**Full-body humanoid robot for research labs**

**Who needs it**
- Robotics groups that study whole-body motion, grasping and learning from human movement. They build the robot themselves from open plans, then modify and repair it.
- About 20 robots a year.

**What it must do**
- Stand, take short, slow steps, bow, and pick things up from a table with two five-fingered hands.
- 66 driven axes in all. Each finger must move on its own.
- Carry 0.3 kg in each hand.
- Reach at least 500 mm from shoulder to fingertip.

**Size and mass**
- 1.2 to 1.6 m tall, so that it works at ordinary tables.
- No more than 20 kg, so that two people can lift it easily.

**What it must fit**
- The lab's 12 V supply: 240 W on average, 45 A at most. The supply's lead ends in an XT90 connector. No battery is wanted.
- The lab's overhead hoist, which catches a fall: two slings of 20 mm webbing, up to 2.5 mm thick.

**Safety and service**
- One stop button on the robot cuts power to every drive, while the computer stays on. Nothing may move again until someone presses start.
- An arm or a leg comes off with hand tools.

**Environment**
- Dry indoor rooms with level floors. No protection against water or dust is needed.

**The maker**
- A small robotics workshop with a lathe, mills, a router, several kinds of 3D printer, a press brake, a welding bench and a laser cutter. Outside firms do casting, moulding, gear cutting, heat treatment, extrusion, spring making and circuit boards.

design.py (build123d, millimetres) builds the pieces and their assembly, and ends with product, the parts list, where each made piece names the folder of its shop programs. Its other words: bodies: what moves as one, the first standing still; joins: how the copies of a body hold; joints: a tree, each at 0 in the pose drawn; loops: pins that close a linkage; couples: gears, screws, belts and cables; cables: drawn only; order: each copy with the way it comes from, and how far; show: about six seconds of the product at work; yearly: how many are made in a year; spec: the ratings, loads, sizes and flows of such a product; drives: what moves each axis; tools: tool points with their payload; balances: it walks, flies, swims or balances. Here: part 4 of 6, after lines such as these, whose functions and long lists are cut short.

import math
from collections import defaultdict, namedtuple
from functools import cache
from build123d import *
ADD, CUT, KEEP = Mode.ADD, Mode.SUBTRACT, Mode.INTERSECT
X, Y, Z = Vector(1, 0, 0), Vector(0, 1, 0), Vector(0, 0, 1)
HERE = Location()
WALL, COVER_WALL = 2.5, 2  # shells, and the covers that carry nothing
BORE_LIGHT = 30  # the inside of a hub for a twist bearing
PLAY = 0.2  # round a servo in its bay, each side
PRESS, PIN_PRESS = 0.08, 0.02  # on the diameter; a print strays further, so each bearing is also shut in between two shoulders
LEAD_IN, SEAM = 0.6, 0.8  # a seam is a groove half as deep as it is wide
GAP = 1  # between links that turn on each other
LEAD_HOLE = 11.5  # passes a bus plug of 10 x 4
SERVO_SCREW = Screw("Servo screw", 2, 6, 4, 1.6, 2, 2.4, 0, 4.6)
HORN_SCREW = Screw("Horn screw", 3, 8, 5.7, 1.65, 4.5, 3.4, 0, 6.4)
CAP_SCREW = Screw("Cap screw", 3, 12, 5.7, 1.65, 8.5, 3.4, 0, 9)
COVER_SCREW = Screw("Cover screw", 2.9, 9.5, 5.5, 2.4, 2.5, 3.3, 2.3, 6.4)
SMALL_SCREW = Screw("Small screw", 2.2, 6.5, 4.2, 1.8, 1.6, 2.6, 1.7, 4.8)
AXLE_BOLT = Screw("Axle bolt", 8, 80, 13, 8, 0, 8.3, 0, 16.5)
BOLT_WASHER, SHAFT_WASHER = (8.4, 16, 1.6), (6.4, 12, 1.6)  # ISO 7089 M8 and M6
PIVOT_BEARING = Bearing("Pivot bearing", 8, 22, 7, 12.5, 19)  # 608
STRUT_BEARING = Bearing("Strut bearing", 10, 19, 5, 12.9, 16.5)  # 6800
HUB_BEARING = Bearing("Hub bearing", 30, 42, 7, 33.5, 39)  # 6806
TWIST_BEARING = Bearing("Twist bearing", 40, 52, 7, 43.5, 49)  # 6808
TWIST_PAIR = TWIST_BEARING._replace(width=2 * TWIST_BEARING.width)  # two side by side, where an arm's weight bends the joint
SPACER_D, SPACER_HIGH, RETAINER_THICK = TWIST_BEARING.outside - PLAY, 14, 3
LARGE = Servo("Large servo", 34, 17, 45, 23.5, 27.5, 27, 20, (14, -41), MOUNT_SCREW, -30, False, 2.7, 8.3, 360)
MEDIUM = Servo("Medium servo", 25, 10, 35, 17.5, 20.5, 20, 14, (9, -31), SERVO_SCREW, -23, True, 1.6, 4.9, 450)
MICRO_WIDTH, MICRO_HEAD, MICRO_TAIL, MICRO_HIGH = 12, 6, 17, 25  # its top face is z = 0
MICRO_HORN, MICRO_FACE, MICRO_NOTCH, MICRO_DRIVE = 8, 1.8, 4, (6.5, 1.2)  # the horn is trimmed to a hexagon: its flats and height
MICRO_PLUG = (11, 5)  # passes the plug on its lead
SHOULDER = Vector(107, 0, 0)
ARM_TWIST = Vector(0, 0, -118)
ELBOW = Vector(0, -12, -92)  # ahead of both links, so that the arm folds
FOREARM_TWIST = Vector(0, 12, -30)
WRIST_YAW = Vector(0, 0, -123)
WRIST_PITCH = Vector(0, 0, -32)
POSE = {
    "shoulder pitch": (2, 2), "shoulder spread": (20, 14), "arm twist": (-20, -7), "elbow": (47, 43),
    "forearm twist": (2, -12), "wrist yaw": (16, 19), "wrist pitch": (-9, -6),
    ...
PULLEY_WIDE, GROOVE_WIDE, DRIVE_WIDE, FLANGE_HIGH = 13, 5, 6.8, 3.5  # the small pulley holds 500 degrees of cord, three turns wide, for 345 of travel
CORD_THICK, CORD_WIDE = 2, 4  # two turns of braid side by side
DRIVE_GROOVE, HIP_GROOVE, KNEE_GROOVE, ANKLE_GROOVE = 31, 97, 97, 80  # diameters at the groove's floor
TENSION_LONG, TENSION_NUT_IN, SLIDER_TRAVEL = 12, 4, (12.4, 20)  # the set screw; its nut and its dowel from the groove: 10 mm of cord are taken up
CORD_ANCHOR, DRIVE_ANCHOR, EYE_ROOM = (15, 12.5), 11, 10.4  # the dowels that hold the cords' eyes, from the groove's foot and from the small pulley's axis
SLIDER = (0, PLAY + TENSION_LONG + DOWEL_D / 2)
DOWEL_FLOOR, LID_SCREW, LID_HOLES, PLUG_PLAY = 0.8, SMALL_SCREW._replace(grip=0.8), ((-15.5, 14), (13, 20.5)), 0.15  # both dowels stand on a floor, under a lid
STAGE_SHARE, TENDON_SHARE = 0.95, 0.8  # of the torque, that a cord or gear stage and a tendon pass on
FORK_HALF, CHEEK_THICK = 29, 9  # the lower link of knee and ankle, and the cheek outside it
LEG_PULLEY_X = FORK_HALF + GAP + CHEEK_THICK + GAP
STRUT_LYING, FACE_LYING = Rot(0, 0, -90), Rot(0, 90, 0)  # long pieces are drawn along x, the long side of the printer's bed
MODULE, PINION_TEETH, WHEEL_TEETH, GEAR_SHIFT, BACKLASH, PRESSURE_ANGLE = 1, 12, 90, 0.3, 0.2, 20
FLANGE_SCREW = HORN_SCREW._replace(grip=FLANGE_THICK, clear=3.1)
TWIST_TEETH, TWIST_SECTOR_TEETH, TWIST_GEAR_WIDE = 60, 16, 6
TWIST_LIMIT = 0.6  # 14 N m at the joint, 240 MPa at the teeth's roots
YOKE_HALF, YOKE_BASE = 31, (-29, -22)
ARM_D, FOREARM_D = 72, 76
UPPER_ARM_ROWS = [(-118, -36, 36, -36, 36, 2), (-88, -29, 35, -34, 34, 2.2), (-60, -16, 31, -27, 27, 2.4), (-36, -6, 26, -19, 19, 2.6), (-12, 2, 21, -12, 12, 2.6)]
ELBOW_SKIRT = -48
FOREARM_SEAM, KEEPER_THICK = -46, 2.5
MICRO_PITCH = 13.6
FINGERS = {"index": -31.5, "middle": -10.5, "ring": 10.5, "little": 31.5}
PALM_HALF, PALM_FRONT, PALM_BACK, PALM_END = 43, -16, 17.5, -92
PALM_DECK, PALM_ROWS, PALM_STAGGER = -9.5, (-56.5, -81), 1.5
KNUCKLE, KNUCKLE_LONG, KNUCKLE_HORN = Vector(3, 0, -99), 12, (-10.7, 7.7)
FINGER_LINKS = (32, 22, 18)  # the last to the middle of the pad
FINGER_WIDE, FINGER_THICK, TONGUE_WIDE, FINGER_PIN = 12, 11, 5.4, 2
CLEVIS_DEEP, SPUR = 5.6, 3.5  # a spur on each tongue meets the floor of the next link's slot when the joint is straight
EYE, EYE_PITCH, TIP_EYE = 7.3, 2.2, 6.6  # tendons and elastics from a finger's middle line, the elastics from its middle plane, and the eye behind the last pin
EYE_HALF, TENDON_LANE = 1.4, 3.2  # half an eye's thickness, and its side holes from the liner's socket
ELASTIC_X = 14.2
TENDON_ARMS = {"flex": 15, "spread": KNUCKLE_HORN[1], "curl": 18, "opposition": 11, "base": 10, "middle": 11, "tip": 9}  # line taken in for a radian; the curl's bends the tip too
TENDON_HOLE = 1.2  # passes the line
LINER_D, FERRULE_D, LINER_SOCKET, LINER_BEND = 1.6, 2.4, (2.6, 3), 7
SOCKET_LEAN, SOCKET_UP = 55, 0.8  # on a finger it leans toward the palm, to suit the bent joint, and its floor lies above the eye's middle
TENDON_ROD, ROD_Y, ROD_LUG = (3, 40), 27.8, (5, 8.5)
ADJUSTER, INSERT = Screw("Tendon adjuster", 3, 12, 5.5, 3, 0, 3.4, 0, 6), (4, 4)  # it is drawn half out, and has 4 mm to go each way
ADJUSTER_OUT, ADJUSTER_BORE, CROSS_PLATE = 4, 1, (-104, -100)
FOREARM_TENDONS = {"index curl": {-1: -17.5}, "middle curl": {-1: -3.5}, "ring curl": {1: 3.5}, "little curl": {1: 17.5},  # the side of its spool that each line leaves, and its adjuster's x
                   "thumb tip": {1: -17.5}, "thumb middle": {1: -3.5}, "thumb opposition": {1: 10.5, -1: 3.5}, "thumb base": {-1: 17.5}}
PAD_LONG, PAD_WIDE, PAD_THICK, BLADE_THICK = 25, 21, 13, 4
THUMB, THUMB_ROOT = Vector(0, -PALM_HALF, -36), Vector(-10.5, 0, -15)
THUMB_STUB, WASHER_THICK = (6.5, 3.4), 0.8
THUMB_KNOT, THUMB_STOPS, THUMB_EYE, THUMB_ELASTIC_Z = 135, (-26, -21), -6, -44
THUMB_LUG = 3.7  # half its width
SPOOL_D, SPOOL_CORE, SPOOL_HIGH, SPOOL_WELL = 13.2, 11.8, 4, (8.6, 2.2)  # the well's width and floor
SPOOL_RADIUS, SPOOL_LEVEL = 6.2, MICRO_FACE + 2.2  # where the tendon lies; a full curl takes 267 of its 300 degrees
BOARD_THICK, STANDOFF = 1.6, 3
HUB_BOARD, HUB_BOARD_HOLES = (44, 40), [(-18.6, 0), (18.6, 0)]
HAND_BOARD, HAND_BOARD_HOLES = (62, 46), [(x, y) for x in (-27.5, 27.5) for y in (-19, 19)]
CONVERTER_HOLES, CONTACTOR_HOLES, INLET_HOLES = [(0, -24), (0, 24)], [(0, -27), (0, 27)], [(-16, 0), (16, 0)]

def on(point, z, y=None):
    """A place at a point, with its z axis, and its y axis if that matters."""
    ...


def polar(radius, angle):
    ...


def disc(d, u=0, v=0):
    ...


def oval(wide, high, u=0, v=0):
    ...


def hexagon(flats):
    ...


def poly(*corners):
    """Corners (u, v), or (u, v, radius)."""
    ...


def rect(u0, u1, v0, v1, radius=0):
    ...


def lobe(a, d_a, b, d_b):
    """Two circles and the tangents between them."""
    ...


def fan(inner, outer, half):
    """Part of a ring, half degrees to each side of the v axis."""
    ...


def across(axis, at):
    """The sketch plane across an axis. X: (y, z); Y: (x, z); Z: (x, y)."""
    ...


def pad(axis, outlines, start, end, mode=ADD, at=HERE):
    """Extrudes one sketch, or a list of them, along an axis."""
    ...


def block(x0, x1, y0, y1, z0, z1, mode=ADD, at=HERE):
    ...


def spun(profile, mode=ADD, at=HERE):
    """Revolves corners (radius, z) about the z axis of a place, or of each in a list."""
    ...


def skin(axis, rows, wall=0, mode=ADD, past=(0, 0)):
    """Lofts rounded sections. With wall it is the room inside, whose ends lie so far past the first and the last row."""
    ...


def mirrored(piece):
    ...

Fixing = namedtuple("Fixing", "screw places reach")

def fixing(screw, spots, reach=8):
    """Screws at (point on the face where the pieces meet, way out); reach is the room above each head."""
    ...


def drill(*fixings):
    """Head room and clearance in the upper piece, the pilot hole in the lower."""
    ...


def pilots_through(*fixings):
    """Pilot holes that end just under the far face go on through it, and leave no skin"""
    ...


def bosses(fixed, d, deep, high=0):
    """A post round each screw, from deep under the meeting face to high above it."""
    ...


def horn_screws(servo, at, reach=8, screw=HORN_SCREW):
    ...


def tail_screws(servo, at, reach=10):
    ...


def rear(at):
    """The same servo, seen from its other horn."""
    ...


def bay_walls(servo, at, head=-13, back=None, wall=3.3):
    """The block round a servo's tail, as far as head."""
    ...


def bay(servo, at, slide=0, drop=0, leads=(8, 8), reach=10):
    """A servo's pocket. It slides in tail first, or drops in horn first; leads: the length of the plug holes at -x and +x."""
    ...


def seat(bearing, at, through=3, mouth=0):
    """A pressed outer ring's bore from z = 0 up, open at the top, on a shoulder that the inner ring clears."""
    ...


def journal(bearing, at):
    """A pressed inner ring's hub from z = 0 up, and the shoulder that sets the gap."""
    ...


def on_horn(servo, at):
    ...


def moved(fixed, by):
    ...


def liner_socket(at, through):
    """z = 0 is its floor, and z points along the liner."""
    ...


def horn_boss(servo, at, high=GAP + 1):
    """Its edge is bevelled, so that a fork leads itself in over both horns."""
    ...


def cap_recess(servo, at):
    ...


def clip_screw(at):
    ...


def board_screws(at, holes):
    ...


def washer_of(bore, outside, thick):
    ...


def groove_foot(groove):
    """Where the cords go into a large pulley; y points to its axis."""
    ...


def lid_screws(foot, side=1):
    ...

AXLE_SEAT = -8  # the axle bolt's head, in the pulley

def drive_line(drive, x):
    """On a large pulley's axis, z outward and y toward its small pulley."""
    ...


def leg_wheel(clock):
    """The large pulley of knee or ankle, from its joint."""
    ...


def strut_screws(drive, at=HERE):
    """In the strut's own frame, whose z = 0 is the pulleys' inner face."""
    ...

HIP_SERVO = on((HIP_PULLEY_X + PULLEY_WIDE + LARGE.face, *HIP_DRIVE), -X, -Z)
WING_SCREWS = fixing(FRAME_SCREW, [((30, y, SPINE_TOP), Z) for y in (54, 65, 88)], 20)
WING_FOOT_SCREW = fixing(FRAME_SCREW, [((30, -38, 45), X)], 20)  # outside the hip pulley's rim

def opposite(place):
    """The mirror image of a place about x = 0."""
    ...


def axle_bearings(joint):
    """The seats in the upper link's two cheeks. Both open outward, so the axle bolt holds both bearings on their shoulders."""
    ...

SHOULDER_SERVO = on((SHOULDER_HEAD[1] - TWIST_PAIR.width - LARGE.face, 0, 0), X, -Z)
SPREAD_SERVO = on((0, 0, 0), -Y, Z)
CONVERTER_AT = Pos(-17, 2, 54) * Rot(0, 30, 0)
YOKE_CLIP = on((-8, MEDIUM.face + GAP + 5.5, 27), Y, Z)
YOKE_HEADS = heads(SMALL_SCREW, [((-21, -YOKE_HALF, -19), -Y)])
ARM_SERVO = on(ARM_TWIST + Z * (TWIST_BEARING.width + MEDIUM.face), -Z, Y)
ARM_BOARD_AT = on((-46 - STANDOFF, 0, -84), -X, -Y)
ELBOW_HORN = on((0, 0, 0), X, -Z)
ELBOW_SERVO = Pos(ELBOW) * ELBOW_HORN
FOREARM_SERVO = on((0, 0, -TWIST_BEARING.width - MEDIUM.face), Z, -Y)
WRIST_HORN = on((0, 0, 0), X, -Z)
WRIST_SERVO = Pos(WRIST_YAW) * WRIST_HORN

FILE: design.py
PALM_SERVO = on((0, 0, 0), Y, Z)
CAGE_TOP = FOREARM_SEAM - KEEPER_THICK
CAGE_DECK = CAGE_TOP - MICRO_HIGH
CAGE_SCREWS = fixing(COVER_SCREW, [((*polar(FOREARM_D / 2 - WALL - 0.5, angle), FOREARM_SEAM + 6), (*polar(1, angle), 0)) for angle in (-90, 0, 180)], 4)
HAND_BOARD_AT = on((0, 27 + 3 * STANDOFF, -83), Y, Z)
FOREARM_MICROS = [on(((k - 1.5) * MICRO_PITCH, side * (MICRO_TAIL + 0.8), CAGE_DECK), -Z, Y * side) for side in (1, -1) for k in range(4)]
ROD_Z, ADJUSTER_Y = CAGE_DECK - SPOOL_LEVEL - TENDON_ROD[0] / 2 - 0.3, ROD_Y + TENDON_ROD[0] / 2 + 0.3
ADJUSTERS = {name: {hand: on((x, math.copysign(ADJUSTER_Y, at.position.Y), CROSS_PLATE[0]), -Z, Y) for hand, x in lines.items()} for (name, lines), at in zip(FOREARM_TENDONS.items(), FOREARM_MICROS)}


@cache
def make_left_shoulder_yoke():
    cheek, pitch = MEDIUM.face + GAP, Pos(-SHOULDER) * SHOULDER_SERVO
    with BuildPart() as part:
        pad("X", rect(-YOKE_HALF, 27, -25, 27, 5), *YOKE_BASE)
        pad("Y", poly((YOKE_BASE[0], -25, 2), (23, -22, 21), (23, 21, 20), (-13, 20, 5), (-18, 30, 3), (YOKE_BASE[0], 28, 2)), -YOKE_HALF, -cheek)
        pad("Y", disc(33), -YOKE_HALF - 1.5, -YOKE_HALF)
        pad("Y", disc(74, -4, 9), cheek, cheek + 5.5)
        loft([across("Y", -cheek) * disc(54, -3, 2), across("Y", cheek) * disc(70, -4, 9)])  # the hood
        pad("Y", [disc(46), poly((YOKE_BASE[1], 0), (YOKE_BASE[1], -50), (50, -50), (50, 60), (8, 60), (0, 0))], -cheek, cheek, CUT)
        block(-60, YOKE_BASE[0], -40, 40, -40, 60, CUT)
        pad("Y", poly((-26, 28), (-23, 56), (-9, 48), (-6, 30)), -8, 14)  # the converter's stand
        pad("Y", rect(-9, 9, -7, 0, 3), -28, 28, ADD, CONVERTER_AT)
        pad("Y", Rot(0, 0, 22) * fan(22, 33, 22), -4, 17, CUT)  # the hood is hollow underneath
        journal(TWIST_PAIR, on_horn(LARGE, pitch))
        for at in (SPREAD_SERVO, rear(SPREAD_SERVO)):
            horn_boss(MEDIUM, at)
            drill(horn_screws(MEDIUM, at))
        cap_recess(MEDIUM, SPREAD_SERVO)
        pad("Y", disc(CAP_SCREW.clear), -YOKE_HALF, -cheek + 2, CUT)
        pad("Z", disc(BORE_LIGHT), HORN_SCREW.grip, 28, CUT, on_horn(LARGE, pitch))  # right through into the hood
        drill(horn_screws(LARGE, pitch, 19), YOKE_HEADS, board_screws(CONVERTER_AT, CONVERTER_HOLES), clip_screw(YOKE_CLIP))
        pilots_through(YOKE_HEADS)
    return part.part


def make_right_shoulder_yoke():
    return mirrored(make_left_shoulder_yoke())


ARM_SHELF = rect(-46, 18, -22, 22, 8)


@cache
def make_left_upper_arm():
    low = ARM_TWIST.Z
    with BuildPart() as part:
        skin("Z", UPPER_ARM_ROWS)
        skin("Z", UPPER_ARM_ROWS[:3], 3, CUT, (-10, 0))
        pad("Z", poly((-50, -50), (32, -50), (8, -12), (8, 12), (32, 50), (-50, 50)), -106, -56, CUT)  # the shell is open but for its outer side
        pad("Y", poly((-20, -50), (-20, 20, 19.9), (20, 20, 19.9), (20, -50)), 0.3 - MEDIUM.face, MEDIUM.half)
        pad("Z", ARM_SHELF, -56, -48)
        pad("Z", rect(-18, 20, -27.5, 27.5, 5), -56, -53)
        pad("Y", poly((-19, -36), (-38, -37, 3), (-41, -49), (-19, -49)), -14, 14)
        pad("Z", poly((-46, -20, 3), (-34, -27), (-32, -24), (-42, -18), (-42, 19), (-32, 19), (-32, 24), (-34, 27), (-46, 20, 3)), low + 9, -55)  # the inner wall
        pad("Z", rect(-46, 0, -22, 22, 6), low + 4, low + 10)
        pad("Y", poly((-42, -112), (-60, -108, 3), (-60, -60, 3), (-42, -56)), -23.5, 20)  # the guard round the board
        block(-61, -46, -21, 21, -107, -61, CUT)
        pad("Y", poly((-42, low + 9), (-42, -55), (19, -55), (27, low + 9)), 19, 22)  # the back wall
        bay_walls(MEDIUM, ARM_SERVO, 13)
        block(-16, 16, -38.5, -20, low, low + 10)
        bay(MEDIUM, SPREAD_SERVO, drop=12, leads=(1, 16))
        bay(MEDIUM, ARM_SERVO, slide=30, leads=(4, 4))
        pad("Y", rect(-16, 21, -52, -39, 3), -15, 35, CUT)
        pad("Y", rect(-35, -19, -51, -40, 3), -11, 35, CUT)
        pad("X", lobe((-8, -95), 3, (-8, -103), 3), 28, 40, CUT)
        seat(TWIST_BEARING, on_horn(MEDIUM, ARM_SERVO), 1)
        bosses(board_screws(ARM_BOARD_AT, HUB_BOARD_HOLES), 5.5, STANDOFF + 3)
        drill(board_screws(ARM_BOARD_AT, HUB_BOARD_HOLES))
    return part.part


def make_right_upper_arm():
    return mirrored(make_left_upper_arm())


@cache
def make_left_elbow_drum():
    r, twist = ARM_D / 2, Pos(-ARM_TWIST) * ARM_SERVO
    with BuildPart() as part:
        spun([(0, -GAP), (r, -GAP), (r, ELBOW_SKIRT + 1), (r - 1, ELBOW_SKIRT), (r - WALL, ELBOW_SKIRT), (r - WALL, -5), (0, -5)])
        spun([(r - SEAM / 2, -40), (r + 1, -40), (r + 1, -40 - SEAM), (r - SEAM / 2, -40 - SEAM)], CUT)  # the seams round its skirt and down its front
        block(r - SEAM / 2, r + 1, -SEAM / 2, SEAM / 2, ELBOW_SKIRT, 0, CUT, Rot(0, 0, -72))
        for side in (-1, 1):
            pad("X", poly((-13, ELBOW_SKIRT + 2), (-9, -72, 3), (9, -72, 3), (13, ELBOW_SKIRT + 2)), side * 31.5, side * 34.5)  # guards over the elbow's cheeks
        pad("X", rect(-40, 16, ELBOW_SKIRT + 6, -12, 4), -40, -13, CUT)  # the window on the inner side
        pad("Z", rect(-20, 20, ELBOW.Y - 12, 10, 4), ELBOW.Z + MEDIUM.tail, -4)
        pad("Z", rect(-16, 16, ELBOW.Y - 15, -9, 2), ELBOW.Z + MEDIUM.tail + 4, -5, CUT)
        block(-1.5, 1.5, 9, r - 1, ELBOW_SKIRT, -4)  # a rib braces the skirt
        bay_walls(MEDIUM, ELBOW_SERVO, -8)
        block(-20, 20, ELBOW.Y + 13, 10, ELBOW.Z + 14, ELBOW.Z + MEDIUM.tail)
        journal(TWIST_BEARING, on_horn(MEDIUM, twist))
        pad("Z", rect(-16.5, 16.5, -6, 7, 2), ELBOW.Z + MEDIUM.tail + 4, -5, CUT)  # the column is a tube
        pad("X", disc(6, 0, -36), r - 1, r + 7)  # a stud for a cable tie
        pad("X", lobe((0, -13), 3, (0, -21), 3), r - 4, r + 1, CUT)
        bay(MEDIUM, ELBOW_SERVO, slide=10, leads=(12, 12), reach=20)
        pad("Y", [lobe((-3, z), 3, (-3, z - 4), 3) for z in (-10, -36)], -40, -30, CUT)
        drill(horn_screws(MEDIUM, twist, 95))
    return part.part


def make_right_elbow_drum():
    return mirrored(make_left_elbow_drum())


def make_elbow_fork():
    twist = Pos(FOREARM_TWIST) * FOREARM_SERVO
    with BuildPart() as part:
        for side in (-1, 1):
            pad("X", poly((-17, 17, 16), (17, 17, 16), (26, -29), (-10, -29), (-17, -12, 10)), side * 30, side * 35)
            pad("X", disc(24), side * 35, side * 37.5)
        pad("Z", rect(-35, 35, -11, 35, 12), FOREARM_TWIST.Z + GAP, -19)
        pad("Z", [rect(side * 14, side * 27, 2, 30, 4) for side in (-1, 1)], FOREARM_TWIST.Z + GAP + 5, -18, CUT)
        block(-22, 22, -16.7, 16.7, 0, 60, CUT, Rot(120, 0, 0))  # room for the elbow's bay when the arm is folded
        journal(TWIST_BEARING, on_horn(MEDIUM, twist))
        for at in (ELBOW_HORN, rear(ELBOW_HORN)):
            horn_boss(MEDIUM, at, 10)
            pad("Z", disc(25), MEDIUM.face + 2, 31, ADD, at)
            drill(horn_screws(MEDIUM, at, 14))
        drill(horn_screws(MEDIUM, twist, 16))
    return part.part


def cage_tongues(play=0.0):
    r = FOREARM_D / 2 - WALL
    return [Rot(0, 0, angle) * rect(r - 8 - play, r + play, -6 - play, 6 + play) for angle in (-90, 0, 180)]


def make_forearm_drum():
    r = FOREARM_D / 2
    with BuildPart() as part:
        spun([(0, 0), (29, 0), (31, -6), (r - 1, -7), (r, -8), (r, -10.5), (r - 0.5, -11.5), (r, -12.5), (r, FOREARM_SEAM), (r - WALL, FOREARM_SEAM), (r - WALL, -10.5), (0, -10.5)])
        pad("Z", rect(-16, 16, -13.5, 39, 3), FOREARM_SEAM, -7.5)
        bay(MEDIUM, FOREARM_SERVO, drop=5, leads=(4, 4))
        seat(TWIST_BEARING, on_horn(MEDIUM, FOREARM_SERVO), 1)
        pad("Y", [disc(LEAD_HOLE, x, -27) for x in (-24, 24)], 15, 40, CUT)  # leads
        block(-SEAM / 2, SEAM / 2, -r - 1, SEAM / 2 - r, FOREARM_SEAM, -16, CUT)
        pad("Y", [disc(4, 0, -16), *(disc(2.5, side * 22, -38) for side in (-1, 1))], -40, -26, CUT)
        drill(CAGE_SCREWS)
    return part.part


def make_servo_keeper():
    """Lies between drum and cage, and shuts the eight pockets."""
    with BuildPart() as part:
        pad("Z", disc(FOREARM_D - 1), 0, KEEPER_THICK)
        pad("Z", [disc(MEDIUM.horn + 2), *cage_tongues(PLAY)], 0, KEEPER_THICK, CUT)
    return part.part


def micro_pockets(places, mouth):
    """mouth: the level at which the servo goes in, 0 or -MICRO_HIGH; it has a lead-in."""
    def outline(play):
        return rect(-MICRO_WIDTH / 2 - play, MICRO_WIDTH / 2 + play, -MICRO_TAIL - play, MICRO_HEAD + play)
    for at in places:
        pad("Z", outline(PLAY), -MICRO_HIGH, 0, CUT, at)
        loft([at * Pos(0, 0, mouth) * outline(PLAY + 0.3), at * Pos(0, 0, mouth + (LEAD_IN if mouth else -LEAD_IN)) * outline(PLAY)], mode=CUT)


def make_forearm_cage():
    r, wrist = FOREARM_D / 2, WRIST_YAW.Z
    with BuildPart() as part:
        pad("Z", disc(FOREARM_D), wrist - 16, CAGE_TOP)
        pad("X", poly((-40, CAGE_TOP), (-40, -56), (-20, -56, 6), (-19, -98), (-15, wrist - 15, 13), (15, wrist - 15, 13), (19, -98), (20, -56, 6), (40, -56), (40, CAGE_TOP)), -40, 40, KEEP)
        block(-30, 30, -40, 40, wrist - 20, -56, CUT)  # a disc, and the two side plates
        pad("Z", rect(-29, 29, -27, 27, 7), CAGE_DECK - 2, -55)
        pad("Z", rect(-33, 33, -12, 12), CAGE_DECK - 2, -55)
        pad("Z", rect(-31, 31, -24, 24, 4), *CROSS_PLATE)
        pad("Z", [rect(-21.5, 21.5, side * 22, side * (ADJUSTER_Y + 4), 2) for side in (-1, 1)], CROSS_PLATE[0], CROSS_PLATE[1] + 1.5)  # for the adjusters
        hollow = [Rot(0, 0, angle) * poly((29.5, -13), (32.5, -13), (36, 0, 30), (32.5, 13), (29.5, 13)) for angle in (0, 180)]  # the side plates are hollow inside
        pad("Z", hollow, CROSS_PLATE[1], CAGE_TOP - 6, CUT)
        pad("Z", hollow, wrist - 16, CROSS_PLATE[0], CUT)
        pad("Z", cage_tongues(), CAGE_TOP, FOREARM_SEAM + 11)
        spun([(r - WALL - 0.05, CAGE_TOP), (r + 1, CAGE_TOP), (r + 1, 0), (r - WALL - 0.05, 0)], CUT)
        bay_walls(MEDIUM, WRIST_SERVO, -12)
        bay(MEDIUM, WRIST_SERVO, slide=10, leads=(5, 5), reach=22)
        drill(tail_screws(MEDIUM, rear(WRIST_SERVO), 22))
        lugs = [poly(*((row * y, *rest) for y, *rest in ((ROD_Y - 3.1, CAGE_DECK), (ROD_Y - 3.1, ROD_Z - 3.2, 2), (ROD_Y + 3.1, ROD_Z - 3.2, 2), (ROD_Y + 3.1, ROD_Z + 3), (26.5, CAGE_DECK + 4), (25, CAGE_DECK + 4)))) for row in (-1, 1)]
        for side in (-1, 1):
            pad("X", lugs, side * ROD_LUG[0], side * ROD_LUG[1])
        pad("X", [disc(TENDON_ROD[0] - PRESS, row * ROD_Y, ROD_Z) for row in (-1, 1)], -ROD_LUG[1], ROD_LUG[1], CUT)
        for x, y in sorted({(side * at.position.X, at.position.Y) for lines in ADJUSTERS.values() for at in lines.values() for side in (-1, 1)}):  # for either hand
            spun([(0, 0), (INSERT[0] / 2, 0), (INSERT[0] / 2, INSERT[1]), (ADJUSTER.clear / 2, INSERT[1]), (ADJUSTER.clear / 2, 7), (0, 7)], CUT, Pos(x, y, CROSS_PLATE[0]))
        bosses(board_screws(HAND_BOARD_AT, HAND_BOARD_HOLES), 5.5, 3 * STANDOFF + 7)
        micro_pockets(FOREARM_MICROS, -MICRO_HIGH)
        pad("Z", [disc(MICRO_HORN + 2.6, at.position.X, at.position.Y) for at in FOREARM_MICROS], CAGE_DECK - 3, CAGE_DECK + 1, CUT)
        pad("Z", [disc(5, at.position.X, at.position.Y) for at in FOREARM_MICROS], wrist - 20, CAGE_DECK - 3, CUT)  # for the driver to the spools' screws
        pad("X", disc(21, 0, wrist), -40, 40, CUT)  # for the key to the horns
        pad("Z", rect(-40, 40, -27.4, -23), CAGE_TOP - 5.5, CAGE_TOP, CUT)  # the servos' leads are laid in these grooves
        pad("Z", [rect(at.position.X - 2.2, at.position.X + 2.2, 23, 40) for at in FOREARM_MICROS[:4]], CAGE_TOP - MICRO_NOTCH, CAGE_TOP, CUT)
        drill(CAGE_SCREWS, board_screws(HAND_BOARD_AT, HAND_BOARD_HOLES))
    return part.part


def make_wrist_yoke():
    """A square ring with two ears up to the yaw servo and two down to the pitch servo."""
    inner, outer, pitch = MEDIUM.face + GAP, MEDIUM.face + HORN_SCREW.grip, Pos(WRIST_PITCH) * PALM_SERVO
    with BuildPart() as part:
        pad("Z", rect(-outer, outer, -outer, outer, 6), -21, -11)
        pad("Z", rect(-inner, inner, -inner, inner, 3), -22, -10, CUT)
        for side in (-1, 1):
            pad("X", poly((-18, -12), (-10, 12, 9), (10, 12, 9), (18, -12)), side * inner, side * outer)
            pad("Y", poly((-18, -20), (-10, WRIST_PITCH.Z - 12, 9), (10, WRIST_PITCH.Z - 12, 9), (18, -20)), side * inner, side * outer)
        for at in (WRIST_HORN, rear(WRIST_HORN), pitch, rear(pitch)):
            horn_boss(MEDIUM, at)
            drill(horn_screws(MEDIUM, at))
    return part.part


# ================================================================ hand, about the wrist's pitch axis; the palm faces -x, the thumb -y
PALM_MICROS = {finger: [on((PALM_DECK, y + side * PALM_STAGGER, z), -X, -Z) for side, z in zip((1, -1), PALM_ROWS)] for finger, y in FINGERS.items()}
PALM_SCREWS = fixing(SMALL_SCREW, [((PALM_FRONT, y, z), -X) for y, z in ((-38, -27), (-21, -86), (21, -86), (22, -25))], 3)
LATTICE = on((PALM_BACK, -22, -38), (0, 1, -1), X)
LATTICE_SCREWS = Fixing(SMALL_SCREW, [on((PALM_BACK + SMALL_SCREW.grip, y, z), X) for y, z in ((-27, -33), (-19.5, -49))], 3)
THUMB_SCREW = fixing(COVER_SCREW._replace(grip=WASHER_THICK), [(THUMB - Y * THUMB_STUB[1], -Y)], 3)
PALM_OUTLINE = [(-20.2, -13), (20.2, -13), (20.2, -18), (PALM_HALF - 2, -20, 8), (PALM_HALF, PALM_END, 3), (-PALM_HALF, PALM_END, 3), (-PALM_HALF, -20, 8), (-20.2, -18)]


@cache
def make_left_palm():
    micros = [at for pair in PALM_MICROS.values() for at in pair]
    with BuildPart() as part:
        pad("X", poly(*PALM_OUTLINE), PALM_FRONT, PALM_BACK)
        chamfer(part.faces().sort_by(Axis.X)[-1].edges(), 2)
        pad("X", poly((-40, -37.5), (23, -37.5), (27, -23), (38.5, -23), (40, -50), (40, PALM_END + 3), (-40, PALM_END + 3)), PALM_FRONT, PALM_DECK, CUT)  # the room for spools and tendons
        bosses(PALM_SCREWS, 5, 7)
        micro_pockets(micros, 0)
        for at in micros:  # each servo's plug is passed out through the back before the servo goes in
            pad("Z", rect(-MICRO_PLUG[0] / 2, MICRO_PLUG[0] / 2, MICRO_HEAD - MICRO_PLUG[1], MICRO_HEAD, 1), -MICRO_HIGH - 3, -MICRO_HIGH, CUT, at)
        bay(MEDIUM, PALM_SERVO, slide=10, leads=(6, 6), reach=30)
        for side in (-1, 1):
            pad("X", [poly((y - 6, PALM_END), (y - 4, KNUCKLE.Z - 4, 3), (y + 4, KNUCKLE.Z - 4, 3), (y + 6, PALM_END)) for y in FINGERS.values()], KNUCKLE.X + side * 5.3, KNUCKLE.X + side * 9)
        pad("X", [disc(FINGER_PIN - PIN_PRESS, y, KNUCKLE.Z) for y in FINGERS.values()], -10, 15, CUT)
        pad("Z", [rect(-14.5, PALM_DECK + 1, y - 9, y + 9, 1) for y in FINGERS.values()], PALM_END - 1, PALM_END + 4, CUT)  # tendons to the fingers
        pad("Z", rect(-13, PALM_DECK, 27.5, 38, 1), -25, -15, CUT)  # and the liners from the forearm
        for at in (*(on((0, y, PALM_END), Z, Y) for y in FINGERS.values()), on((0, -PALM_HALF, THUMB_ELASTIC_Z), Y, -Z)):  # the elastics' slots, and a window for their knots
            pad("Z", rect(ELASTIC_X - 0.9, ELASTIC_X + 0.9, -3.3, 3.3, 0.8), -1, 3.5, CUT, at)
            block(ELASTIC_X - 1.5, PALM_BACK, -3.6, 3.6, 2.6, 6, CUT, at)
        for side in (-1, 1):  # the stops of the two liners that swing the thumb
            block(side * 8.5, side * 14.5, -PALM_HALF - 4.8, -PALM_HALF + 4, *THUMB_STOPS)
            liner_socket(Pos(side * TENDON_ARMS["opposition"], -PALM_HALF - 2, THUMB_STOPS[1] - LINER_SOCKET[1]), 2)
        pad("Z", Pos(8.5, -PALM_HALF) * poly((-SEAM, -SEAM / 2), (SEAM, -SEAM / 2), (0, SEAM / 2)), PALM_END, THUMB_STOPS[0] - 2, CUT)  # the seam and the hole in its edge
        pad("Y", disc(4, 0, -72), -PALM_HALF - 1, 4 - PALM_HALF, CUT)
        pad("Y", disc(THUMB_STUB[0], THUMB.X, THUMB.Z), -PALM_HALF - THUMB_STUB[1], -PALM_HALF + 1)  # the thumb's stub
        drill(PALM_SCREWS, LATTICE_SCREWS, THUMB_SCREW)
    return part.part


def make_right_palm():
    return mirrored(make_left_palm())


@cache
def make_left_palm_cover():
    with BuildPart() as part:
        pad("X", poly((PALM_HALF - 2, -22, 8), (PALM_HALF, PALM_END, 3), (-PALM_HALF, PALM_END, 3), (-PALM_HALF, -22, 8)), PALM_FRONT - SMALL_SCREW.grip, PALM_FRONT)
        pad("X", [rect(at.position.Y - 2, at.position.Y + 2, at.position.Z + 7, at.position.Z + 10) for pair in PALM_MICROS.values() for at in pair], PALM_FRONT, PALM_DECK)  # hold the servos down
        pad("X", disc(LEAD_HOLE, 0, MEDIUM.socket), -20, -10, CUT)
        drill(PALM_SCREWS)
    return part.part


def make_right_palm_cover():
    return mirrored(make_left_palm_cover())

def make_hand_lattice():
    """The open guard on the back of the hand; y points away from the hand."""
    with BuildPart() as part:
        pad("X", poly((0, -2), (9, -2, 4), (34, 62, 2), (0, 42)), -1.5, 1.5)
        pad("X", [poly((3, 6), (8.5, 6), (14, 21), (3, 16)), poly((3, 20), (15.5, 25.5), (19, 35), (3, 28)), poly((3, 32), (20.5, 39.5), (22.5, 44), (11, 44.5), (3, 40)), poly((17, 48), (24, 47.5), (28, 55))], -2, 2, CUT)
        pad("Y", [disc(11, 0, -7), lobe((-6, 9.5), 9, (6, 9.5), 9), rect(-4, 4, -7, 40)], 0, SMALL_SCREW.grip)
        screws = moved(LATTICE_SCREWS, LATTICE.inverse())
        drill(screws, screws._replace(places=[opposite(screws.places[1])]))  # an ear for each hand
    return part.part


def make_spool():
    """z = 0 is the horn's face. The tendon comes into the well, is drawn taut, clamped under the screw's head and knotted behind it."""
    r, core, well, floor = SPOOL_D / 2, SPOOL_CORE / 2, SPOOL_WELL[0] / 2, SPOOL_WELL[1]
    with BuildPart() as part:
        spun([(0, floor), (well, floor), (well, SPOOL_HIGH), (r, SPOOL_HIGH), (r, SPOOL_HIGH - 0.9), (core, SPOOL_HIGH - 1.3), (core, 1.7), (r, 1.3), (r, 0.4), (MICRO_HORN / 2 + 1, 0.4), (MICRO_HORN / 2 + 1, 0), (0, 0)])
        pad("Z", hexagon(MICRO_DRIVE[0] + 0.1), 0, MICRO_DRIVE[1] + 0.1, CUT)
        pad("Z", disc(SERVO_SCREW.clear), 0, floor, CUT)
        block(-TENDON_HOLE / 2, TENDON_HOLE / 2, 0, core + 0.2, floor, SPOOL_HIGH, CUT)
    return part.part


def spur(x, z):
    """The stop on the back of a tongue, whose pin is at x, z."""
    pad("Y", poly((x, z), (x, z - CLEVIS_DEEP), (x + SPUR, z - CLEVIS_DEEP), (x + SPUR + 1, z - 1)), -TONGUE_WIDE / 2, TONGUE_WIDE / 2)


# Finger joints turn on steel pins
def tongue(at):
    """A link's far end, round its pin."""
    pad("Y", lobe((0, -at + 7), FINGER_THICK - 1, (0, -at), FINGER_THICK - 1), -TONGUE_WIDE / 2, TONGUE_WIDE / 2)
    spur(0, -at)
    pad("Y", disc(FINGER_PIN + 0.25, 0, -at), -FINGER_WIDE, FINGER_WIDE, CUT)


def clevis(length):
    """A link's near end and its shank."""
    half = FINGER_THICK / 2
    pad("Y", [disc(FINGER_THICK), poly((-half, 0), (half, 0), (half - 0.5, -length), (0.5 - half, -length))], -FINGER_WIDE / 2, FINGER_WIDE / 2)
    pad("Y", rect(-8, 8, -CLEVIS_DEEP, 8), -TONGUE_WIDE / 2 - 0.3, TONGUE_WIDE / 2 + 0.3, CUT)
    pad("Y", disc(FINGER_PIN - PIN_PRESS), -FINGER_WIDE, FINGER_WIDE, CUT)


def eyes(at, half=EYE_HALF):
    pad("Z", rect(-EYE - 1.9, EYE + 1.9, -5.2, 5.2, 1.8), -at - half, -at + half)
    pad("Z", [*(disc(TENDON_HOLE, -EYE, lane * TENDON_LANE) for lane in (-1, 0, 1)), rect(EYE - 0.9, EYE + 0.9, -3.3, 3.3, 0.6)], -at - 2, -at + 2, CUT)


def finger_socket(length):
    return Pos(-EYE, 0, SOCKET_UP - length / 2) * Rot(0, -SOCKET_LEAN, 0)


def phalanx(length):
    with BuildPart() as part:
        clevis(length - 6)
        tongue(length)
        eyes(length / 2)
        pad("Z", rect(-2.3, 2.3, -2.3, 2.3), -0.5, LINER_SOCKET[1], ADD, finger_socket(length))
        block(-EYE - 1, -4, -2.3, 2.3, -length / 2, 2.4 - length / 2)
        liner_socket(finger_socket(length), 0.3)
        pad("Z", disc(TENDON_HOLE, -EYE), -length / 2 - 3, 6 - length / 2, CUT)
    return part.part


def make_finger_root():
    return phalanx(FINGER_LINKS[0])


def make_finger_middle():
    return phalanx(FINGER_LINKS[1])


PAD_SCREW = fixing(SMALL_SCREW, [((0, -BLADE_THICK / 2, -FINGER_LINKS[2]), -Y)], 6)
SIDE_PAD_SCREW = fixing(SMALL_SCREW, [((0, PAD_THICK / 2, -FINGER_LINKS[2] - 6.5), Y)], 8)


def make_finger_tip():
    with BuildPart() as part:
        clevis(7.5)
        eyes(TIP_EYE, 0.9)
        pad("Y", rect(-3.5, 3.5, -FINGER_LINKS[2] - 3.5, -7), -BLADE_THICK / 2, BLADE_THICK / 2)
        pad("Y", disc(SMALL_SCREW.pilot, 0, -FINGER_LINKS[2]), -3, 3, CUT)
    return part.part


def pad_of(y0, y1, centre):
    """An oval with rounded faces."""
    layers = [(0, 0.62), (0.15, 0.88), (0.5, 1), (0.85, 0.88), (1, 0.62)]
    loft([across("Y", y0 + (y1 - y0) * at) * oval(PAD_WIDE * size, PAD_LONG * size, 0, centre) for at, size in layers])


def make_finger_pad():
    with BuildPart() as part:
        pad_of(-PAD_THICK / 2, PAD_THICK / 2, -FINGER_LINKS[2] - 2.2)
        block(-3.6, 3.6, -BLADE_THICK / 2, BLADE_THICK / 2 + 0.1, -FINGER_LINKS[2] - 3.6, 0, CUT)
        drill(PAD_SCREW, SIDE_PAD_SCREW)
    return part.part


def make_side_pad():
    """The second, thin pad beside the middle fingertip."""
    with BuildPart() as part:
        pad_of(PAD_THICK / 2 + 0.4, PAD_THICK / 2 + 7, -FINGER_LINKS[2] - 3)
        bosses(SIDE_PAD_SCREW, 6, 0, 1)
        drill(SIDE_PAD_SCREW)
    return part.part


def make_knuckle():
    """Spreads about x by its two horns, and carries the finger's first pin."""
    with BuildPart() as part:
        pad("X", lobe((0, 0), 10, (0, -1), 10), -5, 5)
        tongue(KNUCKLE_LONG)
        for side in (-1, 1):
            pad("Z", poly(*((x, side * y, *radius) for x, y, *radius in ((1, 4), (-2, 9.4), (-12.5, 9.4, 1.5), (-12.5, 6, 1.5), (-4.8, 6), (-4.8, 4)))), -5, 1.5)
            pad("Z", disc(1.4, KNUCKLE_HORN[0], side * KNUCKLE_HORN[1]), -6, 2, CUT)
        pad("X", disc(FINGER_PIN + 0.25), -6, 6, CUT)
    return part.part


def make_thumb_base():
    """Turns about z on the palm's stub, under a washer. Two tendons pull on its groove, and a liner ends on its lug."""
    bore, floor, x, z = THUMB_STUB[0] / 2 + 0.15, 0.2 - THUMB_STUB[1], THUMB_ROOT.X, THUMB_ROOT.Z
    lug = x - EYE - 2.4
    with BuildPart() as part:
        spun([(bore, -0.2), (12, -0.2), (12, -1.2), (10.5, -2), (12, -2.8), (12, -3.6), (7.5, -8.5), (5, -8.5), (5, floor), (bore, floor)])
        pad("Y", poly((x + 5, -3.5), (x + 5, z - 5, 4.9), (x - 5, z - 5, 4.9), (x - 5, z + 3), (x - 3.5, THUMB_EYE - 2.5), (lug, THUMB_EYE - 2.5, 2), (lug, -3.5, 2)), -TONGUE_WIDE / 2, TONGUE_WIDE / 2)
        spur(x, z)
        pad("Y", disc(FINGER_PIN + 0.25, x, z), -FINGER_WIDE, FINGER_WIDE, CUT)
        pad("Y", rect(lug, x - EYE + 2.4, THUMB_EYE - 2.5, -3.5, 2), -THUMB_LUG, THUMB_LUG)
        liner_socket([on((x - EYE, side * (THUMB_LUG - LINER_SOCKET[1]), THUMB_EYE), Y * side) for side in (-1, 1)], 1)  # one for each hand
        pad("Z", disc(TENDON_HOLE, *polar(10.4, THUMB_KNOT)), -8, -2, CUT)
    return part.part


def make_thumb_washer():
    return washer_of(3.2, 9, WASHER_THICK)


# ================================================================ the robot, link by link in the order of assembly
PLACES = defaultdict(list)  # piece: where its copies stand
BODIES, JOINTS, JOINS, COUPLES, LOOPS, DRIVES, TOOLS, CABLES, ORDER = defaultdict(list), [], [], [], [], [], [], [], []
EVEN_IN_Y = {"Waist hub", "Knee strut", "Ankle strut", "Shoulder mount", "Upper shoulder shell", "Lower shoulder shell", "Finger root", "Finger middle", "Finger tip", "Knuckle", "Thumb base"}  # the other shared pieces are even in x


class Link:
    """One body. Its frame is that of the left limb; on the right, what it gives is mirrored."""

    def __init__(self, name, frame=HERE, side=1, joint=None):
        self.name, self.frame, self.side, self.joint = name, frame, side, joint

    def within(self, place=HERE, side=None):
        """The same body, from another place on it or from its other side."""
        return Link(self.name, self.frame * place, side or self.side, self.joint)

    def named(self, name):
        return f"{'Left' if self.side > 0 else 'Right'} {name}"

    def point(self, point, at=HERE):
        x, y, z = (self.frame * at * Pos(point)).position
        return [round(v, 4) for v in (self.side * x, y, z)]

    def way(self, way, at=HERE):
        x, y, z = (self.frame * at * Pos(way)).position - (self.frame * at).position
        return [round(v, 6) for v in (self.side * x, y, z)]

    def axis(self, axis):
        return [v * self.side for v in self.way(axis)]

    def add(self, piece, at=HERE):
        place = self.frame * at
        if self.side < 0:
            place = opposite(place) * Rot(0, 0, 180 * (piece in EVEN_IN_Y))
        PLACES[piece].append(place)
        BODIES[self.name].append(f"{piece}-{len(PLACES[piece])}")
        return BODIES[self.name][-1]

    def hinge(self, name, at, axis, span=None, limb=True, pose=None):
        """The next link."""
        pose = POSE.get(name, (0, 0))[self.side < 0] if pose is None else pose
        joint = self.named(name).lower() if limb else name
        JOINTS.append({"name": joint, "type": "hinge", "on": self.name, "moves": f"{joint} link", "at": self.point(at), "axis": self.axis(axis), **({"range": [end - pose for end in span]} if span else {})})
        return Link(f"{joint} link", self.frame * Pos(at) * Location((0, 0, 0), axis, pose), self.side, joint)

    def rotor(self, name, at):
        """A horn with its pulley or spool, which turns about the z axis of a place."""
        return self.within(at).hinge(name, (0, 0, 0), Z)


def towards(at, move):
    """A move on the link, as a place on it sees it."""
    return (at.inverse() * Pos(at.position + move)).position


def step(steps, copies, link, *moves, at=HERE):
    """moves: the way out from its place, one straight move after the other."""
    ways = [link.way(move, at) for move in moves]
    how = {"path": ways} if len(ways) > 1 else {"from": [v / Vector(ways[0]).length for v in ways[0]], "travel": round(Vector(ways[0]).length)} if ways else {}
    steps.append({"put": copies, **how})


def put(steps, link, piece, *moves, at=HERE):
    copy = link.add(piece, at)
    step(steps, [copy], link, *moves, at=at)
    return copy


def join_in(steps, name, group, link, *moves):
    """Puts in what was built aside."""
    steps.append({"group": name, "steps": group})
    step(steps, [f"@{name}"], link, *moves)


def screw_in(steps, link, *fixings):
    for screw, places, reach in fixings:
        by_way = defaultdict(list)
        for place in places:
            by_way[tuple(round(v, 3) + 0 for v in link.way(Z, place))].append(place)
        for alike in by_way.values():
            step(steps, [link.add(screw.name, place) for place in alike], link, Z * (screw.length + max(reach, 12) + 10), at=alike[0])


def servo_in(steps, servo, link, turning, at, move=Y * 90, clock=0):
    """Case and horn, and the two screws at the tail. turning: the body that the horn is screwed to."""
    case = link.add(f"{servo.name} case", at)
    horn = Link(turning.name, link.frame, link.side).add(f"{servo.name} horn", at * Rot(0, 0, clock))
    step(steps, [case, horn], link, move, at=at)
    screw_in(steps, link, tail_screws(servo, at, 30))
    return case, horn


def clocked(link, turning, at, to):
    return ((link.frame * at).inverse() * turning.frame * to).orientation.Z


def drive(joint, servo, by, ratio=1, limit=1):
    """One entry an axis, with the torque at the joint; a second servo on the same axis adds its own."""
    first = next((entry for entry in DRIVES if entry["joint"] == joint), None)
    gain = ratio * (STAGE_SHARE if ratio > 1 else 1)
    if first:
        first.update(rated=2 * first["rated"], peak=2 * first["peak"])
    else:
        DRIVES.append({"joint": joint, "by": by, "rated": round(servo.rated * gain, 1), "peak": round(servo.stall * limit * gain, 1), "speed": round(servo.speed / ratio)})


def direct(steps, servo, link, turning, at, horn_at, move=Y * 90, clock=0):
    """A servo whose horn is screwed straight to the next link; horn_at is its place as that link sees it."""
    joint = next(j for j in JOINTS if {j["on"], j["moves"]} == {link.name, turning.name})
    drive(joint["name"], servo, servo_in(steps, servo, link, turning, at, move, clocked(link, turning, at, horn_at) + clock))


def bearing_in(steps, bearing, link, housing, at, turning, *moves):
    """Its outer ring is pressed into the housing; gives the inner ring."""
    outer = link.add(f"{bearing.name} outer", at)
    inner = Link(turning.name, link.frame, link.side).add(f"{bearing.name} inner", at)
    step(steps, [outer, inner], link, *(moves or [Z * 40]), at=at)
    JOINS.append([outer, housing, "press"])
    return inner


def pair_in(steps, link, housing, at, turning):
    return [bearing_in(steps, TWIST_BEARING, link, housing, at * Pos(0, 0, k * TWIST_BEARING.width), turning) for k in range(2)]


def stack_in(steps, link, housing, at, turning, screws):
    """Two bearings and their spacer, which is screwed fast; gives the inner rings."""
    first = bearing_in(steps, TWIST_BEARING, link, housing, at, turning)
    put(steps, link, "Twist spacer", Z * 40, at=at * Pos(0, 0, TWIST_BEARING.width))
    screw_in(steps, link, screws)
    return [first, bearing_in(steps, TWIST_BEARING, link, housing, at * Pos(0, 0, TWIST_BEARING.width + SPACER_HIGH), turning)]


def sector_in(steps, link, at, *moves):
    """Retainer and sector, onto the dogs of a journal that starts at a place; gives the sector."""
    put(steps, link, "Twist retainer", Z * -(RETAINER_THICK + TWIST_GEAR_WIDE), *moves, at=at * Pos(0, 0, -RETAINER_THICK))
    return put(steps, link, "Twist sector", Z * -TWIST_GEAR_WIDE, *moves, at=at * Pos(0, 0, -RETAINER_THICK - TWIST_GEAR_WIDE))


def flanged_servo_in(steps, link, gear, joint, at, screws_at, *moves):
    """A medium servo with the pinion's flange on its horn."""
    by = [link.add("Medium servo case", at), gear.add("Medium servo horn")]
    group = [{"put": by}]
    put(group, gear, "Twist flange", Z * 20, at=on_horn(MEDIUM, HERE))
    screw_in(group, gear, horn_screws(MEDIUM, HERE, 20, FLANGE_SCREW))
    join_in(steps, f"{gear.joint} servo", group, gear, *moves)
    screw_in(steps, link, tail_screws(MEDIUM, screws_at, 30))
    drive(joint, MEDIUM, by, TWIST_TEETH / PINION_TEETH, TWIST_LIMIT)


def on_both_horns(steps, link, at):
    screw_in(steps, link, horn_screws(MEDIUM, at, 20), horn_screws(MEDIUM, rear(at), 20))


def cap_on(steps, link, servo, at):
    put(steps, link, "Pivot cap", Z * 30, at=on_horn(servo, at))
    put(steps, link, "Cap screw", Z * 30, at=on_horn(servo, at) * Pos(0, 0, CAP_SCREW.grip))


def clip_on(steps, link, at):
    put(steps, link, "Lead clip", Z * 20, at=at)
    screw_in(steps, link, clip_screw(at))


def washered_in(steps, link, bolt, at):
    put(steps, link, "Bolt washer", Z * 140, at=at * Pos(0, 0, -BOLT_WASHER[2]))
    put(steps, link, bolt.name, Z * 140, at=at)


def board_in(steps, link, piece, at, holes, *moves):
    copy = put(steps, link, piece, *(moves or [Z * 70]), at=at)
    screw_in(steps, link, board_screws(at, holes))
    return copy


def pin_in(steps, link, piece, holder, at, travel=60):
    copy = put(steps, link, piece, Z * travel, at=at)
    JOINS.append([copy, holder, "press"])
    return copy


def cord_drive(steps, link, piece, groove, line, small, large, rotor, turning, by):
    cord = link.add(piece, line * Pos(0, 0, PULLEY_WIDE / 2))
    steps.append({"put": [cord], "in_place": "wound"})
    COUPLES.append({"follows": rotor.joint, "drive": turning.joint, "between": [small, large], "belt": cord})
    drive(turning.joint, LARGE, by, (groove + CORD_THICK) / (DRIVE_GROOVE + CORD_THICK))


def small_pulley(steps, link, name, at):
    rotor = link.rotor(name, at)
    by, group = servo_in(steps, LARGE, link, rotor, at), []
    pulley = put(group, rotor, "Drive pulley", at=on_horn(LARGE, HERE))
    pin_in(group, rotor, "Dowel", pulley, on_horn(LARGE, HERE) * on((0, DRIVE_ANCHOR, PULLEY_WIDE - DOWEL_FLOOR), -Z))
    join_in(steps, link.named(f"small {name}"), group, rotor, Z * 50)
    screw_in(steps, rotor, horn_screws(LARGE, HERE))
    return rotor, pulley, by


def large_pulley(link, piece, groove, at):
    steps, foot = [], at * groove_foot(groove)
    pulley = put(steps, link, piece, at=at)
    put(steps, link, "Tension nut", X * 20, at=foot * on((0, TENSION_NUT_IN, PULLEY_WIDE / 2), Y, X))
    slider = put(steps, link, "Dowel", Z * 20, at=foot * Pos(*SLIDER, DOWEL_FLOOR))
    put(steps, link, "Tension screw", Z * 30, at=foot * on((0, PLAY, PULLEY_WIDE / 2), -Y))
    return steps, pulley, slider


def anchor_in(steps, link, pulley, slider, groove, at):
    """The dowel that is pressed in through the eyes of both cords, and the cover. The right leg has the same pulley, not its mirror image."""
    foot = at * groove_foot(groove)
    tail = link.add("Cord end", foot * Pos(0, 0, PULLEY_WIDE / 2))
    steps.append({"put": [tail], "in_place": "threaded"})
    anchor = pin_in(steps, link, "Dowel", pulley, foot * Pos(link.side * CORD_ANCHOR[0], CORD_ANCHOR[1], DOWEL_FLOOR))
    JOINS.extend([[tail, anchor, "linked"], [tail, slider, "tie"]])
    put(steps, link, "Cord cover", Z * 20, at=foot)
    screw_in(steps, link, lid_screws(foot, link.side))


def leg_hinge(steps, name, link, joint, lower, groove, drive_at, clock, rotor, small, by, hub, driven):
    """Knee and ankle: pulley, axle, cord and strut. The lower link already stands between the cheeks."""
    wheel = leg_wheel(clock)
    group, pulley, slider = large_pulley(lower, f"{name} pulley", groove, wheel)
    join_in(steps, link.named(f"{name} pulley"), group, lower, X * 70)
    JOINS.extend([[hub, pulley, "press"], [pulley, driven, "press"]])
    washered_in(steps, lower, AXLE_BOLT, wheel * Pos(0, 0, AXLE_SEAT))
    put(steps, lower, "Axle nut", Z * 50, at=axle_bearings(Vector())[1] * Pos(0, 0, PIVOT_BEARING.width))
    near = bearing_in(steps, STRUT_BEARING, lower, pulley, wheel * Pos(0, 0, PULLEY_WIDE - STRUT_BEARING.width), link)
    line = Pos(joint) * drive_line(drive_at, LEG_PULLEY_X)
    cord_drive(steps, link, f"{name} cord", groove, line, small, pulley, rotor, lower, by)
    anchor_in(steps, lower, pulley, slider, groove, wheel)
    group = []
    strut = put(group, link, f"{name} strut", at=line * STRUT_LYING.inverse())
    far = bearing_in(group, STRUT_BEARING, link, strut, line * on((0, math.hypot(*drive_at), PULLEY_WIDE + GAP + STRUT_BEARING.width), -Z), rotor)
    join_in(steps, link.named(f"{name} strut"), group, link, X * 50)
    JOINS.extend([[near, strut, "press"], [far, small, "press"]])
    screw_in(steps, link, strut_screws(drive_at, line))


def cheek_bearings(steps, link, housing, joint, lower):
    """Both bearings, and the washer between the small one and the lower link; gives the large one's inner ring."""
    hub, end = axle_bearings(joint)
    bearing_in(steps, PIVOT_BEARING, link, housing, end, lower)
    put(steps, lower, "Bolt washer", Z * 20, Y * -80, at=on((-FORK_HALF - GAP - BOLT_WASHER[2], 0, 0), X, Z))
    return bearing_in(steps, HUB_BEARING, link, housing, hub, lower)


def build_wing(steps, pelvis, stub):
    group = []
    put(group, pelvis, pelvis.named("wing"))
    rotor, pulley, by = small_pulley(group, pelvis, "hip pulley", HIP_SERVO)
    join_in(steps, pelvis.named("wing"), group, pelvis, X * 60)
    JOINS.append([stub, pulley, "press"])
    screw_in(steps, pelvis, WING_SCREWS, WING_FOOT_SCREW)
    return rotor, pulley, by
